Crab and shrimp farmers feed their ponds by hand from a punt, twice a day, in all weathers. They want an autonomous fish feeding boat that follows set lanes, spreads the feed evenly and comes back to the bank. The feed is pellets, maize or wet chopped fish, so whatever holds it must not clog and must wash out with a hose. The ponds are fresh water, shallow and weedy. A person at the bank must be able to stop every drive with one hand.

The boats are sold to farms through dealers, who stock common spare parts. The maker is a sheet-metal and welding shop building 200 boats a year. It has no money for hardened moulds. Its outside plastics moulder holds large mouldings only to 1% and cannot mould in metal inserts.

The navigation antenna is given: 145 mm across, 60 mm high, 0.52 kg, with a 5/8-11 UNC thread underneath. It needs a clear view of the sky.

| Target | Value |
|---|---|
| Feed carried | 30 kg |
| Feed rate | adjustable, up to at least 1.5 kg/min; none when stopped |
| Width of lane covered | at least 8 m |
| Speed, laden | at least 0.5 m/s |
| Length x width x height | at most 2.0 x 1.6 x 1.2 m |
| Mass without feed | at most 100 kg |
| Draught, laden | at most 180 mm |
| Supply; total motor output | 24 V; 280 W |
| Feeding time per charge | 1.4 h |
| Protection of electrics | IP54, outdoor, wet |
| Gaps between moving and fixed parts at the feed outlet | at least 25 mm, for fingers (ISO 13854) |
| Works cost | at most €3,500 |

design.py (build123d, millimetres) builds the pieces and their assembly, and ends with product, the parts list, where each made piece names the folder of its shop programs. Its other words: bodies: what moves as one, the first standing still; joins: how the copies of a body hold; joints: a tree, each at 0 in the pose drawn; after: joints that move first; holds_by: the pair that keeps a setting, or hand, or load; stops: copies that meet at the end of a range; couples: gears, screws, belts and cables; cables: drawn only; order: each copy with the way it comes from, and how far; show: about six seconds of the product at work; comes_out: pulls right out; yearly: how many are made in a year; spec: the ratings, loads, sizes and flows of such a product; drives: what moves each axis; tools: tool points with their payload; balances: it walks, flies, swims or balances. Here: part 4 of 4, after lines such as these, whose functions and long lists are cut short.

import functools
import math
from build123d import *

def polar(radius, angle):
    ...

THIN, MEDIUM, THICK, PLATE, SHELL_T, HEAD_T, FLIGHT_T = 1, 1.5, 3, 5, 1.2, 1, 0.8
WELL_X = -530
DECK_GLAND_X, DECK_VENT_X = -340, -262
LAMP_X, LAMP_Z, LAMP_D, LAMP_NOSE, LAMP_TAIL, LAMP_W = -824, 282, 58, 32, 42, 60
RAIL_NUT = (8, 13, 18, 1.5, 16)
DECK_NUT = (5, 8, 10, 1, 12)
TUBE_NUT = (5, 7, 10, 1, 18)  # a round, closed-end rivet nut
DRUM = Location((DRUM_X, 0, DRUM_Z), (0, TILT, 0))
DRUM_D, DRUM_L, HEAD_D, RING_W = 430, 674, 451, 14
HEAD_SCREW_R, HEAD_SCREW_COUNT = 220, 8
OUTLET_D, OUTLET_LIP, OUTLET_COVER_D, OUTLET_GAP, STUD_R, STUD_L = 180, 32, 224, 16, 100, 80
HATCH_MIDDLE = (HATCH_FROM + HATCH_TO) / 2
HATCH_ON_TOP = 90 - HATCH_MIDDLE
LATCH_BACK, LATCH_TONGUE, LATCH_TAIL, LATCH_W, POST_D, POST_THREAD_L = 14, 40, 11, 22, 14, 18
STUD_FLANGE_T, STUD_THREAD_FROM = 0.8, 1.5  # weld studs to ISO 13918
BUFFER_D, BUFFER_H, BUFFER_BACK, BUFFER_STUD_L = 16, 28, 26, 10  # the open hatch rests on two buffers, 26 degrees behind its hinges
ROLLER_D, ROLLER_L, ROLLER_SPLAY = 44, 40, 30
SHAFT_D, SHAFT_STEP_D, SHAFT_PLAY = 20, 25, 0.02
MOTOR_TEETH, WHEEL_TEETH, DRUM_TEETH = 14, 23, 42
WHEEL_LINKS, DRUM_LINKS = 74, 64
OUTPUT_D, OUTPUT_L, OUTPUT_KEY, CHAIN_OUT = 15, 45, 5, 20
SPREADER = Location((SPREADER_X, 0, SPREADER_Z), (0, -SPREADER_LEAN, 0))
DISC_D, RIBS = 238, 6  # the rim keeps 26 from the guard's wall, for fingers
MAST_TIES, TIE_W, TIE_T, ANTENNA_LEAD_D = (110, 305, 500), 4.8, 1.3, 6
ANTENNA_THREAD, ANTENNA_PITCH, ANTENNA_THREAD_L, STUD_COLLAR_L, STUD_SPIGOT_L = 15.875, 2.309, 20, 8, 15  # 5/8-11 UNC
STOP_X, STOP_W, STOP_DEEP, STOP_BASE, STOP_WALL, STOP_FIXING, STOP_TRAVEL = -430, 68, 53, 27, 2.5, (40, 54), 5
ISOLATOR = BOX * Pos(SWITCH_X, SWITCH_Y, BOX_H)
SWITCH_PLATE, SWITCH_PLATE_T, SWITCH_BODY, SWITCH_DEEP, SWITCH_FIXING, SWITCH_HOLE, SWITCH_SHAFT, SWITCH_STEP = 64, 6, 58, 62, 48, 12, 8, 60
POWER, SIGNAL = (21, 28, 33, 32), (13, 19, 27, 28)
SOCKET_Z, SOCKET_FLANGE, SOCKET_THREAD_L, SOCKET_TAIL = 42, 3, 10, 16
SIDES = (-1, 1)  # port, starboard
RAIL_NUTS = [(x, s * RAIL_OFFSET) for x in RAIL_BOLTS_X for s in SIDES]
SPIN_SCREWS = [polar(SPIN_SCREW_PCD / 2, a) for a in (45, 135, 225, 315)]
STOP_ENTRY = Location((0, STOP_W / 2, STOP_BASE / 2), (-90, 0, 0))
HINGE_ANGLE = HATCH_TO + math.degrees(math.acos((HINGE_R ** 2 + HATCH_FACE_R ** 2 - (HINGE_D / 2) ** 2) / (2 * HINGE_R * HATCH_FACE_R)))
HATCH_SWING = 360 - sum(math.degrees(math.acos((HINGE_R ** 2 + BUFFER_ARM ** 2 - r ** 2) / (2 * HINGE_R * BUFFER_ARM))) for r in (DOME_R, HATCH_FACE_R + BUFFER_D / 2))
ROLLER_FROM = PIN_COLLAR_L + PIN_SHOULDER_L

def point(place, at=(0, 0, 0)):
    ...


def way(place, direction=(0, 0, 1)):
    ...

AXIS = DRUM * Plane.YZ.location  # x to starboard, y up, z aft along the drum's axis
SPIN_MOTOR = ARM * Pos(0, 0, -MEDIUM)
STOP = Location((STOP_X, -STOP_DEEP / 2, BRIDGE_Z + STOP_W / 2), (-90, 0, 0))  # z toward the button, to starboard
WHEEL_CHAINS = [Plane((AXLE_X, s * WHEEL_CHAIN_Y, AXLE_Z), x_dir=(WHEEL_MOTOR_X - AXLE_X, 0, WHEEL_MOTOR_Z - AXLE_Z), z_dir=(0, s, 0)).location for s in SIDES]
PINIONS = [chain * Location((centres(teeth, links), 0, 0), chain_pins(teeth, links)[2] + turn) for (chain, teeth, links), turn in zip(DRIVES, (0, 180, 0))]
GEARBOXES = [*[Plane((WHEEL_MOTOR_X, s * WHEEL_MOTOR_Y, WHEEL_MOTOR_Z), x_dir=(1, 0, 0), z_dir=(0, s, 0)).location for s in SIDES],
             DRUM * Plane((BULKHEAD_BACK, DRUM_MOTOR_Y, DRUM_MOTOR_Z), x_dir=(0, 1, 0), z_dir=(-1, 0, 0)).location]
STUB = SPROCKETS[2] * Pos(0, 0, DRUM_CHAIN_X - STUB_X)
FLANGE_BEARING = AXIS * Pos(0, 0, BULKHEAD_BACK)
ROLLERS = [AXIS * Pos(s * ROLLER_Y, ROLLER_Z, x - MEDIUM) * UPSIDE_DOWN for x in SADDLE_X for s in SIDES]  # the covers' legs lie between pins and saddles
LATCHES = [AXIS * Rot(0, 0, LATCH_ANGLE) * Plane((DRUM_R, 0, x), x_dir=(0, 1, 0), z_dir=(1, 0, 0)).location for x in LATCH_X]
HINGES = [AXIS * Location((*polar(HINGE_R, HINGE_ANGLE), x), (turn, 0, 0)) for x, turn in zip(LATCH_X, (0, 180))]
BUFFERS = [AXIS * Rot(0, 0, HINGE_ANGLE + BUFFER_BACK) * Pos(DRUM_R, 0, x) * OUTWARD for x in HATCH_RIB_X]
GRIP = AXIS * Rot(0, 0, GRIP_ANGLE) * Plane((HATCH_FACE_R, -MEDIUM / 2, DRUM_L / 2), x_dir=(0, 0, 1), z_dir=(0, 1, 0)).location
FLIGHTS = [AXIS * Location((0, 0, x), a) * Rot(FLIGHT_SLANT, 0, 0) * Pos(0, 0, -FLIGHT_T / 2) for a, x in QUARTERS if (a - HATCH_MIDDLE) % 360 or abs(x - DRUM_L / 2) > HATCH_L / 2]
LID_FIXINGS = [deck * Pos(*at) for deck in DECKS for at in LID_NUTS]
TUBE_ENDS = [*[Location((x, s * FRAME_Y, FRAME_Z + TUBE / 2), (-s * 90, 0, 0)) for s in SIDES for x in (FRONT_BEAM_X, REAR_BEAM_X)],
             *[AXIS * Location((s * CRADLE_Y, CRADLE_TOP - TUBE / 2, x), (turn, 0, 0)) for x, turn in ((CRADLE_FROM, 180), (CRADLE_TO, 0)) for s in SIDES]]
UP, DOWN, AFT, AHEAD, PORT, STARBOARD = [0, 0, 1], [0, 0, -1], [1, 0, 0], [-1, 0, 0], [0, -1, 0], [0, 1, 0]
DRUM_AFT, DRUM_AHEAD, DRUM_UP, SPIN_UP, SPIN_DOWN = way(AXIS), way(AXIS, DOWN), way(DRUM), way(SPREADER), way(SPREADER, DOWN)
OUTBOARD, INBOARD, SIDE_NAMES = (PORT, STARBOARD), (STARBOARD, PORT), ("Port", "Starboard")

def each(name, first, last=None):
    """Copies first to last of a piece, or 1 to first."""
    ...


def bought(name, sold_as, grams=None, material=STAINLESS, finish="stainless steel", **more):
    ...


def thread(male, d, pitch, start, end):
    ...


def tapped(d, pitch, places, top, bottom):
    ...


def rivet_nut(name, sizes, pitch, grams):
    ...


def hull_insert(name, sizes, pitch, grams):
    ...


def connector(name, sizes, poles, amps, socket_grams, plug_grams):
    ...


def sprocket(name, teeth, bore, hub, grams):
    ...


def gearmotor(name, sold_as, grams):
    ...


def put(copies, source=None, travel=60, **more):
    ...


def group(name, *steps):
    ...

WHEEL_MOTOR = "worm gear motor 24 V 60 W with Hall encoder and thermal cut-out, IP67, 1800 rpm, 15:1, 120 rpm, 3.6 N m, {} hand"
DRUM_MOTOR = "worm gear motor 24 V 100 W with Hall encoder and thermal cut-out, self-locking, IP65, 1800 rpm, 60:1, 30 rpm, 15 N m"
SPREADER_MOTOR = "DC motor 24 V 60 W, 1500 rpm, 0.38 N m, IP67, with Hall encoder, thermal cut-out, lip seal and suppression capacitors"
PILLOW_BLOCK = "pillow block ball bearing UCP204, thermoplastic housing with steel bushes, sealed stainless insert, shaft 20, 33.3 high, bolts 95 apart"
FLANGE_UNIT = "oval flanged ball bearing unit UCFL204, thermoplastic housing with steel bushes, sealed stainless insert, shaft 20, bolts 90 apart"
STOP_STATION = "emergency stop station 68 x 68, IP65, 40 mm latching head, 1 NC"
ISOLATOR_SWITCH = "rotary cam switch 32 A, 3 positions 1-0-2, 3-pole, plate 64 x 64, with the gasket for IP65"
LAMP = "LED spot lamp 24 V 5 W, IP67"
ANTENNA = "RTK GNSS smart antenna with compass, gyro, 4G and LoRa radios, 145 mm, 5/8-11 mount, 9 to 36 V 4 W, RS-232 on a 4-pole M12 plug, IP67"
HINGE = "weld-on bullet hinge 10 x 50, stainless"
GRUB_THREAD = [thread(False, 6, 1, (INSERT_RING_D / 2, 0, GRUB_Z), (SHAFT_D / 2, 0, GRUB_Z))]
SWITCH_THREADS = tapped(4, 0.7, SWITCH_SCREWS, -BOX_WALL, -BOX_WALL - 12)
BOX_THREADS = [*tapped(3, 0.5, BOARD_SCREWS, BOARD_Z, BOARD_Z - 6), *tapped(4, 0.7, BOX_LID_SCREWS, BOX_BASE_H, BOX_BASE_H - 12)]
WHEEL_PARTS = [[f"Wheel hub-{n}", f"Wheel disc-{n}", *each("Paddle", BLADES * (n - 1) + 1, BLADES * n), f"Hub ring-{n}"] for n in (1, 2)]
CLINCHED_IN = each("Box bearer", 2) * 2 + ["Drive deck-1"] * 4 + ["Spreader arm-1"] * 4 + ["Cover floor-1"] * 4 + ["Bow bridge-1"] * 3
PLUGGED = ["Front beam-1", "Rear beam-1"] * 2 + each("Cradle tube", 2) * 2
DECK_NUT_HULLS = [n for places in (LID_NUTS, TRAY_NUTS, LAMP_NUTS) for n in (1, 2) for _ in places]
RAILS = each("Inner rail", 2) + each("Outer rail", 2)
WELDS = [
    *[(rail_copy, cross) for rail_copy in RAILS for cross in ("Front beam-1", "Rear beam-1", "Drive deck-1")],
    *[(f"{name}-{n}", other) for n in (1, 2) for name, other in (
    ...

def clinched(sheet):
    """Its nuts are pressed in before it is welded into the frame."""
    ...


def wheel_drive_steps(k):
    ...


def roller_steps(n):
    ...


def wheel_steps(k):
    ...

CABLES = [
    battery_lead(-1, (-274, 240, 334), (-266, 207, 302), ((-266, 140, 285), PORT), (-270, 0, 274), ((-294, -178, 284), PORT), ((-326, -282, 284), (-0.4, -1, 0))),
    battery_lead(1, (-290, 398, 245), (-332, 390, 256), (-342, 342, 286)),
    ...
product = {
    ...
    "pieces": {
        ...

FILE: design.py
        **gearmotor("Port", WHEEL_MOTOR.format("left"), 950), **gearmotor("Starboard", WHEEL_MOTOR.format("right"), 950), **gearmotor("Drum", DRUM_MOTOR, 1300),
        **bought("Spreader motor", SPREADER_MOTOR, 1050, "aluminium A380", "#d4d8dc paint", threads=tapped(5, 0.8, SPIN_SCREWS, 0, -13)),
        **bought("Spreader motor shaft", SPREADER_MOTOR, 480),
        **bought("Pillow block", PILLOW_BLOCK, 220, "PBT-GF30", "black plastic"), **bought("Pillow block ring", PILLOW_BLOCK, 100, threads=GRUB_THREAD),
        **bought("Flange bearing", FLANGE_UNIT, 160, "PBT-GF30", "black plastic"), **bought("Flange bearing ring", FLANGE_UNIT, 100, threads=GRUB_THREAD),
        **sprocket("Motor sprocket", MOTOR_TEETH, OUTPUT_D, 41, 290), **sprocket("Wheel sprocket", WHEEL_TEETH, SHAFT_D, 50, 600), **sprocket("Drum sprocket", DRUM_TEETH, SHAFT_D, 50, 1480),
        **bought("Wheel chain", f"roller chain 08B-1, stainless, {WHEEL_LINKS} pitches", 650), **bought("Drum chain", f"roller chain 08B-1, stainless, {DRUM_LINKS} pitches", 560),
        **bought("Key", "parallel key DIN6885 A 6 x 6 x 25, A4", 6.7),
        **bought("Roller", "polyurethane roller 44 x 40 on an aluminium sleeve, for two 6001 bearings", 60, "polyurethane", "#c58a6a plastic"),
        **bought("Roller 2RS bearing inner", "BEARING 6001"), **bought("Roller 2RS bearing outer", "BEARING 6001"),
        **bought("Circlip", "shaft circlip DIN 471 12 x 1, groove 11.5 x 1.1", 0.5, "stainless spring steel 301", flexible=True),
        **bought("Hinge pin", HINGE, 19), **bought("Hinge socket", HINGE, 11),
        **bought("Battery", "lithium iron phosphate battery 24 V 10 Ah, sealed case with socket, with BMS protection, thermistor and 25 A fuse", 2600, "ABS", "black plastic"),
        **bought("Bow lamp", LAMP, 150, "aluminium A380", "black paint", threads=[thread(False, 5, 0.8, (0, s * LAMP_W / 2, 0), (0, s * (LAMP_W / 2 - 13), 0)) for s in SIDES]),
        **bought("Lamp glass", LAMP, 14, "glass", "clear"),
        **bought("Antenna", ANTENNA, 520, "ASA", "white plastic", threads=tapped(ANTENNA_THREAD, ANTENNA_PITCH, [(0, 0)], 0, ANTENNA_THREAD_L + 3)),
        **bought("Antenna plug", ANTENNA, 25, "brass", "black plastic"),
        **bought("Emergency stop box", STOP_STATION, 35, "PC", "#e6cf4a plastic", threads=[thread(False, 20, 1.5, point(STOP_ENTRY), point(STOP_ENTRY, (0, 0, -STOP_WALL)))]),
        **bought("Emergency stop lid", STOP_STATION, 70, "PC", "#e6cf4a plastic"), **bought("Emergency stop button", STOP_STATION, 14, "PA6", "red plastic"),
        **bought("Isolator", ISOLATOR_SWITCH, 212, "PA6", "black plastic", threads=SWITCH_THREADS),
        **bought("Isolator plate", ISOLATOR_SWITCH, 20, "ABS", "grey plastic"), **bought("Isolator knob", ISOLATOR_SWITCH, 16, "PA6", "black plastic"),
        **bought("Turn sensor", "inductive proximity sensor M12 x 1, NPN, 10 to 30 V, 4 mm, IP67", 28, threads=[thread(True, 12, 1, (0, 0, 0), (0, 0, 45))]),
        **bought("Sensor nut", "sensor locknut M12 x 1", 4, threads=tapped(12, 1, [(0, 0)], 0, 4)),
        **bought("Control box", "flanged enclosure base 200 x 150 x 100, IP67, with brass inserts, supplied drilled", 420, "ASA", "dark grey plastic", threads=BOX_THREADS),
        **bought("Box lid", "enclosure lid 200 x 150 x 30, IP67, with foamed-in seal, supplied drilled", 175, "ASA", "dark grey plastic"),
        **bought("Gland", "polyamide cable gland M12 x 1.5 with seal, IP68, for leads of 3.5 to 7", 4, "PA6", "black plastic", threads=[thread(True, 12, 1.5, (0, 0, 0), (0, 0, -8))]),
        **bought("Stop gland", "polyamide cable gland M20 x 1.5 with seal, IP68, for leads of 6 to 12", 10, "PA6", "black plastic", threads=[thread(True, 20, 1.5, (0, 0, 0), (0, 0, -8))]),
        **bought("Gland nut", "gland locknut M12 x 1.5", 2, threads=tapped(12, 1.5, [(0, 0)], 0, 3)),
        **connector("Supply", POWER, 2, 30, 16, 32), **connector("Motor", POWER, 7, 15, 16, 32), **connector("Signal", SIGNAL, 7, 5, 5, 11),
        **bought("Charging socket", "panel socket SP13, 2 poles, 13 A, IP68, with sealing ring and screw cap", 8, "PA6", "black plastic", threads=[thread(True, SIGNAL[0], 1, (0, 0, 0), (0, 0, -SOCKET_THREAD_L))]),
        **bought("Socket nut", "panel nut M13 x 1", 1, "PA6", "black plastic", threads=tapped(SIGNAL[0], 1, [(0, 0)], 0, 3.5)),
        **bought("Large socket nut", "panel nut M21 x 1", 1, "PA6", "black plastic", threads=tapped(POWER[0], 1, [(0, 0)], 0, 3.5)),
        **bought("Vent", "membrane vent plug M12 x 1.5, IP67", 2, "PA6", "black plastic", threads=[thread(True, 12, 1.5, (0, 0, 0), (0, 0, -8))]),
        **bought("Head grommet", "rubber diaphragm grommet for a 40 mm hole and a 25 mm tube, 1 mm panel", 3.5, "rubber EPDM", "black rubber", flexible=True),
        **bought("Mast tie", "cable tie 4.8 x 200, nylon, 220 N", 1, "PA6", "black plastic", flexible=True),
        **bought("Tube plug", "ribbed tube end plug for tube 30 x 30 x 1-2.5", 5, "polyethylene", "black plastic"),
        **bought("Hub cap", "ribbed, domed tube plug 34 mm, for a 24 mm bore", 8, "polyethylene", "white plastic"),

        **bought("Short patch lock screw", "ISO7380 M5x8"), **bought("Patch lock screw", "ISO7380 M5x12"), **bought("Deck patch lock screw", "ISO7380 M5x12"),
        **bought("Cover patch lock screw", "ISO7380 M5x16"), **bought("Motor patch lock screw", "ISO7380 M6x12"), **bought("Head patch lock screw", "ISO7380 M5x8"),
        **bought("Cover spacer", "spacer 7 x 5.2 x 5.5, A2", 0.75), **bought("Cover washer", "large washer ISO7093 M5, 15 x 1, A2", 1.2), **bought("Isolator screw", "ISO7380 M4x16"),
        **bought("Board screw", "ISO7380 M3x6"), **bought("Stop box screw", "ISO7380 M4x8"), **bought("Lid screw", "ISO4762 M4x16"), **bought("Set screw", "ISO4026 M6x10"), **bought("Grub screw", "ISO4026 M6x6"),
        **{name: entry for piece in ("Rail bolt", "End bolt") for name, entry in bought(
            piece, "hex flange bolt M8 x 20, A2, DIN 6921, with thread lock", 16, threads=[thread(True, 8, 1.25, (0, 0, 0), (0, 0, -20))]).items()},
        **bought("Bearing bolt", "hex flange bolt M10 x 30, A2, DIN 6921, with thread lock", 34, threads=[thread(True, 10, 1.5, (0, 0, 0), (0, 0, -30))]),
        **bought("Weld nut", "hexagon weld nut DIN 929 M10, A2", 11, threads=tapped(10, 1.5, [(0, 0)], -1, 8)),
        **bought("Weld stud", "weld stud M6 x 80, A2", 16, threads=[thread(True, 6, 1, (0, 0, STUD_THREAD_FROM), (0, 0, STUD_L))]),
        **bought("Buffer stud", "weld stud M6 x 10, A2", 2.3, threads=[thread(True, 6, 1, (0, 0, STUD_THREAD_FROM), (0, 0, BUFFER_STUD_L))]),
        **bought("Hatch buffer", "domed rubber buffer 16 x 28 with a stainless M6 insert, set with thread lock", 8, "rubber EPDM", "black rubber", threads=tapped(6, 1, [(0, 0)], 0, BUFFER_STUD_L + 1)),
        **bought("End washer", "thick washer 30 x 8.4 x 5, A2", 26), **bought("Pin nut", "ISO7040 M10"), **bought("Bearing nut", "ISO7040 M10"),
        **bought("Clinch nut", "CLINCH M5"),
        **bought("Gap nut", "ISO4032 M6"), **bought("Hand nut", "DIN466 M6"), **bought("Latch nut", "DIN466 M6"),
        **bought("Rail sleeve", "spacer 12 x 8.4 x 3.2, A2", 1.5), **bought("Rail washer", "extra large washer ISO7094 M8, 28 x 3, A2", 13),
        **hull_insert("Rail insert", RAIL_NUT, 1.25, 15), **hull_insert("Deck insert", DECK_NUT, 0.8, 4), **rivet_nut("Beam rivet nut", TUBE_NUT, 0.8, 3),
    },
    "bodies": {
        "frame": ["Pontoon-1"],
        **{f"{side.lower()} wheel": [f"Wheel shaft-{n}", f"Wheel sprocket-{n}", f"Set screw-{n}", f"End washer-{n}", f"End bolt-{n}", *WHEEL_PARTS[n - 1],
                                     *[c for name in ("Key", "Pillow block ring", "Grub screw") for c in each(name, 2 * n - 1, 2 * n)]] for n, side in enumerate(SIDE_NAMES, 1)},
        **{f"{name.lower()} motor": [f"{name} motor shaft-1", f"Motor sprocket-{n}", f"Set screw-{n + 3}"] for n, name in enumerate((*SIDE_NAMES, "Drum"), 1)},
        # The outlet cover keeps rain out; it is clamped between its gap nuts and hand nuts, and comes off for cleaning.
        "drum": ["Drum shell-1", "Front head-1", "Rear head-1", "Shaft flange-1", "Stub shaft-1", "Sensor flag-1", "Outlet lip-1", "Outlet cover-1", "Hatch gasket-1",
                 "Flange bearing ring-1", "Grub screw-5", "Key-5", "Drum sprocket-1", "Set screw-3", *each("End ring", 2), *each("Hinge pin", 2), *each("Latch post", 2),
                 *each("Buffer stud", 2), *each("Hatch buffer", 2), *each("Weld stud", 3), *each("Gap nut", 3), *each("Hand nut", 3),
                 *each("Spiral", len(FLIGHTS)), "Baffle-1", "Scoop-1", "Scroll-1", "Drive tube-1", "Head grommet-1", "Head flange-1", *each("Head patch lock screw", HEAD_SCREW_COUNT)],
        "hatch": ["Hatch-1", "Hatch grip-1", *each("Hatch rib", 2), *each("Hinge socket", 2)],
        **{f"latch {n}": [f"Hatch latch-{n}"] for n in (1, 2)}, **{f"latch nut {n}": [f"Latch nut-{n}"] for n in (1, 2)},
        **{f"roller {n}": [f"Roller-{n}", *each("Roller 2RS bearing outer", 2 * n - 1, 2 * n)] for n in range(1, 5)},
        "spreader": ["Spreader motor shaft-1", "Spreader hub-1", "Spreader disc-1", "Hub cap-1", "Set screw-7", *each("Spreader rib", RIBS)],
        "stop button": ["Emergency stop button-1"], "isolator knob": ["Isolator knob-1"],
    },
    "joins": [
        *[[a, b, "weld"] for a, b in WELDS],
        *[[nut, f"Pontoon-{1 + k // len(RAIL_NUTS)}", "press"] for k, nut in enumerate(each("Rail insert", 12))],
        *[[f"Deck insert-{k}", f"Pontoon-{n}", "press"] for k, n in enumerate(DECK_NUT_HULLS, 1)],
        *[[nut, "Rear beam-1", "crimp"] for nut in each("Beam rivet nut", 2)],
        *[[f"Clinch nut-{k}", sheet, "press"] for k, sheet in enumerate(CLINCHED_IN, 1)],
        *[[f"Tube plug-{k}", tube, "press"] for k, tube in enumerate(PLUGGED, 1)],
        *[[f"Roller 2RS bearing outer-{k}", f"Roller-{(k + 1) // 2}", "press"] for k in range(1, 9)],
        *[[f"Battery pad-{n}", f"Battery strap-{n}", "glue"] for n in (1, 2)],
        *[[tie, "Mast-1", "tie"] for tie in each("Mast tie", len(MAST_TIES))], ["Hatch gasket-1", "Drum shell-1", "glue"], ["Hub cap-1", "Spreader hub-1", "press"],
    ],
    "joints": [
        *[{"name": f"{side.lower()} wheel", "type": "hinge", "on": "frame", "moves": f"{side.lower()} wheel", "at": point(WHEEL_CHAINS[k]), "axis": PORT} for k, side in enumerate(SIDE_NAMES)],
        *[{"name": f"{side.lower()} motor", "type": "hinge", "on": "frame", "moves": f"{side.lower()} motor", "at": point(GEARBOXES[k]), "axis": PORT} for k, side in enumerate(SIDE_NAMES)],
        {"name": "drum", "type": "hinge", "on": "frame", "moves": "drum", "at": point(FLANGE_BEARING), "axis": DRUM_AFT},
        {"name": "drum motor", "type": "hinge", "on": "frame", "moves": "drum motor", "at": point(GEARBOXES[2]), "axis": DRUM_AFT},
        {"name": "spreader", "type": "hinge", "on": "frame", "moves": "spreader", "at": point(SPIN_MOTOR), "axis": SPIN_UP},
        *[{"name": f"roller {n}", "type": "hinge", "on": "frame", "moves": f"roller {n}", "at": point(place, (0, 0, ROLLER_FROM + ROLLER_L / 2)), "axis": DRUM_AFT} for n, place in enumerate(ROLLERS, 1)],
        *[{"name": f"latch nut {n}", "type": "screw", "on": "drum", "moves": f"latch nut {n}", "at": point(place), "axis": way(place), "pitch": 1, "range": [0, 360 * (POST_THREAD_L - THICK + 1)], "comes_out": True}
          for n, place in enumerate(LATCHES, 1)],
        *[{"name": f"latch {n}", "type": "hinge", "on": "drum", "moves": f"latch {n}", "at": point(place), "axis": way(place), "after": {f"latch nut {n}": 720},
           "holds_by": [f"Latch nut-{n}", f"Hatch latch-{n}"]} for n, place in enumerate(LATCHES, 1)],
        {"name": "hatch", "type": "hinge", "on": "drum", "moves": "hatch", "at": point(HINGES[0]), "axis": DRUM_AFT, "range": [0, math.floor(HATCH_SWING * 10) / 10], "holds_by": "hand",
         "after": {"drum": HATCH_ON_TOP, "latch nut 1": 720, "latch nut 2": 720, "latch 1": 90, "latch 2": 90}},
        {"name": "stop button", "type": "slide", "on": "frame", "moves": "stop button", "at": point(STOP, (0, 0, STOP_DEEP)), "axis": PORT, "range": [0, STOP_TRAVEL],
         "holds_by": ["Emergency stop lid-1", "Emergency stop button-1"]},
        {"name": "isolator", "type": "hinge", "on": "frame", "moves": "isolator knob", "at": point(ISOLATOR), "axis": UP, "range": [0, 2 * SWITCH_STEP], "holds_by": ["Isolator-1", "Isolator knob-1"]},
    ],
    "stops": [{"joint": "hatch", "at": math.floor(HATCH_SWING * 10) / 10, "between": ["Hatch-1", "Hatch buffer-1"]}],
    "couples": [
        *[{"follows": f"{side.lower()} motor", "drive": f"{side.lower()} wheel", "between": [f"Motor sprocket-{n}", f"Wheel sprocket-{n}"], "belt": f"Wheel chain-{n}"} for n, side in enumerate(SIDE_NAMES, 1)],
        {"follows": "drum motor", "drive": "drum", "between": ["Motor sprocket-3", "Drum sprocket-1"], "belt": "Drum chain-1"},
        *[{"follows": f"roller {n}", "drive": "drum", "between": [f"Roller-{n}", "Drum shell-1"], "friction": True} for n in range(1, 5)],
    ],
    # Wheels: 3.6 N m x 23 / 14 x 0.95 at 73 r/min. Drum: 15 N m x 42 / 14 x 0.9 at 10 r/min.
    # Spreader: at 1500 r/min, 18.7 m/s at the rim, the air takes 0.1 N m, and the most that the drum gives, 2.5 kg a minute, 0.09 N m.
    "drives": [
        *[{"joint": f"{side.lower()} wheel", "by": [f"{side} gearbox-1", f"{side} motor shaft-1"], "rated": 5.5, "peak": 14, "speed": 438} for side in SIDE_NAMES],
        {"joint": "drum", "by": ["Drum gearbox-1", "Drum motor shaft-1"], "rated": 40, "peak": 80, "speed": 60},
        {"joint": "spreader", "by": ["Spreader motor-1", "Spreader motor shaft-1"], "rated": 0.38, "peak": 1, "speed": 9000},
    ],
    "tools": [{"on": "Drum shell-1", "at": point(DRUM, (DRUM_L / 2, 0, -90)), "payload_kg": 30}],  # the middle of a half load of feed
    "cables": CABLES,
    "order": [
        *[clinched(sheet) for sheet in dict.fromkeys(CLINCHED_IN)],
        group("frame",
              put("@Drive deck"), put(each("Weld nut", 8), DOWN), put(RAILS, DOWN), put(["Front beam-1", "Rear beam-1"], UP, 120), put("@Bow bridge", UP, 120),
              put("Bridge channel-1", path=[[0, 0, -12], [-150, 0, 0]]), put("Stop bracket-1", UP),
              put(each("Post", 2) + each("Motor bracket", 2), UP, 120), put("@Box bearer", UP), put("@Box bearer-2", UP), put("@Spreader arm", AFT, 80), put(each("Cradle tube", 2), UP, 120),
              put("@Cover floor", DRUM_UP, 120), put(each("Saddle", 2), DRUM_UP, 120), put("Bulkhead-1", DRUM_UP), put(each("Bulkhead gusset", 2), DRUM_AHEAD), put("Sensor bracket-1", DRUM_AFT, 30),
              put(each("Beam rivet nut", 2), UP),
              *[put(f"Tube plug-{k}", way(place), 20) for k, place in enumerate(TUBE_ENDS, 1)]),
        *[group(f"pontoon {n}", put(f"Pontoon-{n}"),
                put([*each("Rail insert", 6 * n - 5, 6 * n), *[f"Deck insert-{k}" for k, hull in enumerate(DECK_NUT_HULLS, 1) if hull == n], f"Gland-{n}", f"Vent-{n}"], UP),
                *[put(f"Gland nut-{2 * n - 1 + k}", path=[[0, 0, -20], [WELL_X - x, 0, 0], [0, 0, 60]]) for k, x in enumerate((DECK_GLAND_X, DECK_VENT_X))],
                put(each("Rail pad", 2 * n - 1, 2 * n), UP, 20)) for n in (1, 2)],
        put("@frame"), put("@pontoon 1", DOWN, 100), put("@pontoon 2", DOWN, 100), put(each("Rail sleeve", 8), UP, 40),
        put(each("Rail washer", 7) + each("Rail washer", 9, 12), UP, 40), put("Rail washer-8", path=[[0, 0, 10], [-50, 0, 0], [0, 0, 40]]), put(each("Rail bolt", 12), UP, 40),
        *wheel_drive_steps(0), *wheel_drive_steps(1),
        put(["Drum gearbox-1", "Drum motor-1", "Drum motor shaft-1"], path=[way(DRUM, (52, 0, 0)), way(DRUM, (0, 48, 0)), way(DRUM, (0, 0, 320))]),
        put(each("Motor patch lock screw", 7, 9), DRUM_AHEAD, 30),  # left slack until the chain is on
        put("Motor sprocket-3", DRUM_AHEAD), put("Set screw-6", way(PINIONS[2], AFT), 25),
        *[step for n in range(1, 5) for step in roller_steps(n)],
        group("sensor", put("Turn sensor-1"), put("Sensor nut-2", DRUM_AFT, 40)), put("@sensor", DRUM_AFT, 40), put("Sensor nut-1", DRUM_AHEAD, 30),
        put(["Spreader motor-1", "Spreader motor shaft-1"], SPIN_DOWN), put(each("Patch lock screw", 6, 9), SPIN_UP),
        group("disc", put("Spreader hub-1"), put("Spreader disc-1", SPIN_DOWN, 30), put(each("Spreader rib", RIBS), SPIN_UP, 100), put("Hub cap-1", SPIN_UP, 30)),
        put("@disc", SPIN_UP), put("Set screw-7", way(SPREADER, AFT), 140),
        group("guard", put("Spreader guard-1"), put("Chute-1", UP, 150)), put("@guard", SPIN_UP, 150), put(each("Short patch lock screw", 9, 12), SPIN_UP, 30),
        group("front end", put("Front head-1"), put(["Sensor flag-1", "End ring-1"], DRUM_AHEAD, 20)),
        group("rear end", put("Head flange-1"), put("End ring-2", DRUM_AFT, 30)),
        group("rear head", put("Rear head-1"), put(each("Weld stud", 3), DRUM_AFT, 30), put("Outlet lip-1", DRUM_AFT, 90)),
        group("core", put("Baffle-1"), put(["Scoop-1", "Shaft flange-1"], DRUM_AHEAD, 30), put("Drive tube-1", DRUM_AHEAD, 30), put("Stub shaft-1", DRUM_AHEAD, 40)),
        group("hatch", put("Hatch-1"), put(each("Hatch rib", 2), way(AXIS, (*polar(-1, HATCH_MIDDLE), 0)), 40), put("Hatch grip-1", way(GRIP, STARBOARD), 20)),
        # The flight's quarters go into the shell on a mandrel that sets their pitch, and are stitch-welded from its open ends.
        # Baffle, flange and scroll are welded and polished from the open stern end; the rear head is only screwed on.
        group("drum", put("Drum shell-1"), put(each("Spiral", len(FLIGHTS)), DRUM_AHEAD, 640), put("@core", DRUM_AFT, 850), put("@front end", DRUM_AHEAD, 160), put("@rear end", DRUM_AFT, 30),
              put("Scroll-1", DRUM_AFT, 60),
              put(each("Latch post", 2), way(LATCHES[0]), 20), put(each("Buffer stud", 2), way(BUFFERS[0]), 20),
              put(each("Hinge pin", 2) + each("Hinge socket", 2), way(AXIS, (*polar(1, HINGE_ANGLE), 0)), 20),
              put("@hatch", way(AXIS, (*polar(1, HATCH_MIDDLE), 0)), 60), put("Hatch gasket-1", DRUM_AFT, 280),
              put(each("Hatch latch", 2), way(LATCHES[0]), 30), put(each("Latch nut", 2), way(LATCHES[0]), 30), put(each("Hatch buffer", 2), way(BUFFERS[0]), 20),
              put("@rear head", DRUM_AFT, 30), put(each("Head patch lock screw", HEAD_SCREW_COUNT), DRUM_AFT, 30),
              put(each("Gap nut", 3), DRUM_AFT), put("Outlet cover-1", DRUM_AFT), put(each("Hand nut", 3), DRUM_AFT),
              put("Head grommet-1", DRUM_AHEAD, 160), put(["Flange bearing-1", "Flange bearing ring-1"], DRUM_AHEAD, 100), put("Grub screw-5", DRUM_UP, 40)),
        put("@drum", path=[way(DRUM, (2.5, 0, 0)), way(DRUM, (0, 0, 400))]), put(each("Bearing bolt", 9, 10), DRUM_AHEAD), put(each("Bearing nut", 2), DRUM_AFT, 30),
        put("Key-5", way(STUB, AFT), 20), put("Drum sprocket-1", DRUM_AHEAD), put("Set screw-3", way(STUB, AFT), 80), put("Drum chain-1", in_place="wound"),
        group("mast", put("Mast foot-1"), put("Mast-1", UP, 20), put("Antenna stud-1", UP, 30)),
        put("@mast", UP, 30), put(each("Patch lock screw", 3), UP, 30),
        group("cover", put("Cover front-1"), put("Cover hood-1", DRUM_AFT), put(each("Cover side", 2), DRUM_AFT, 170)), put("@cover", DRUM_UP, 450),
        put("Short patch lock screw-13", PORT, 30), put("Short patch lock screw-14", STARBOARD, 30), put(each("Short patch lock screw", 15, 16), DRUM_AHEAD, 30),
        put(["Antenna-1", "Antenna plug-1"], UP),
        group("stop", put("Emergency stop box-1"), put("Stop gland-1", DOWN, 20)), put("@stop", UP, 80), put(each("Stop box screw", 4), STARBOARD, 40),
        put(["Emergency stop lid-1", "Emergency stop button-1"], STARBOARD, 20),
        group("controls", put("Control box-1"), put("Control board-1", UP, 120), put(each("Board screw", 6), UP, 120), put(each("Supply socket", 2) + each("Signal socket", 5) + ["Charging socket-1"], AHEAD, 30),
              put(each("Motor socket", 4), AFT, 30), put("Vent-3", STARBOARD, 30), put(["Large socket nut-2", *each("Socket nut", 5)], path=[[16, 0, 0], [0, 0, 80]]),
              put(["Large socket nut-1", "Socket nut-6"], path=[[16, 0, 0], [0, 0, 40]]), put(each("Large socket nut", 3, 6), path=[[-16, 0, 0], [0, 0, 80]]), put("Gland nut-5", path=[[0, -16, 0], [0, 0, 80]])),
        group("lid", put("Box lid-1"), put("Isolator-1", DOWN, 40), put(["Isolator plate-1", "Isolator knob-1"], UP, 20), put(each("Isolator screw", 4), UP, 50)),
        put("@controls", UP, 150), put(each("Short patch lock screw", 4), UP, 140), put("@lid", UP, 60), put(each("Lid screw", 4), UP, 50),
        put(each("Supply plug", 2) + each("Signal plug", 5), AHEAD, 12), put(each("Motor plug", 4), AFT, 11), put(each("Mast tie", len(MAST_TIES)), in_place="tied"),
        put(each("Lamp bracket", 2), UP), put(each("Deck patch lock screw", 5, 8), UP, 80), put(each("Bow lamp", 2) + each("Lamp glass", 2), UP),
        put(["Patch lock screw-10", "Patch lock screw-12"], PORT, 30), put(["Patch lock screw-11", "Patch lock screw-13"], STARBOARD, 30),
        *[step for n in (1, 2) for step in (group(f"tray {n}", put(f"Battery hanger-{2 * n - 1}"), put(f"Battery hanger-{2 * n}", AHEAD, 20)), put(f"@tray {n}", UP, 190))],
        put(each("Battery", 2), UP, 190),
        *[step for n in (1, 2) for step in (group(f"strap {n}", put(f"Battery strap-{n}"), put(f"Battery pad-{n}", DOWN, 10)), put(f"@strap {n}", UP, 30))],
        put(each("Deck patch lock screw", 4), UP, 40), put(each("Deck gasket", 2), UP, 30), put(each("Cover spacer", len(LID_FIXINGS)), UP, 20), put(each("Deck cover", 2), UP, 30),
        put(each("Cover washer", len(LID_FIXINGS)), UP, 20), put(each("Cover patch lock screw", len(LID_FIXINGS)), UP, 40),
        *wheel_steps(0), *wheel_steps(1),
    ],
    "show": [
        {"move": {"port wheel": 360, "starboard wheel": 360, "spreader": 720}, "seconds": 1, "steady": True},
        {"move": {"port wheel": 1440, "starboard wheel": 1440, "spreader": 4320, "drum": -180}, "seconds": 3, "steady": True},
        {"move": {"port wheel": 1980, "starboard wheel": 900, "spreader": 6120, "drum": -270}, "seconds": 1.5, "steady": True},
        {"move": {"port wheel": 2160, "starboard wheel": 1080, "spreader": 6480, "drum": -230}, "seconds": 0.7, "steady": True},
    ],
    "spec": {
        "grams": 76000,
        # The motors give 280 W; they draw 370 W at that and about 190 W on a feeding run, so a charge lasts 1 to 2 hours
        "volts": 24, "watts": 280, "ip": 54, "run_hours": 1.4, "use": "outdoor, wet",
        "loads": [{"on": "Drum shell-1", "newtons": 300, "way": DOWN}],
    },
}
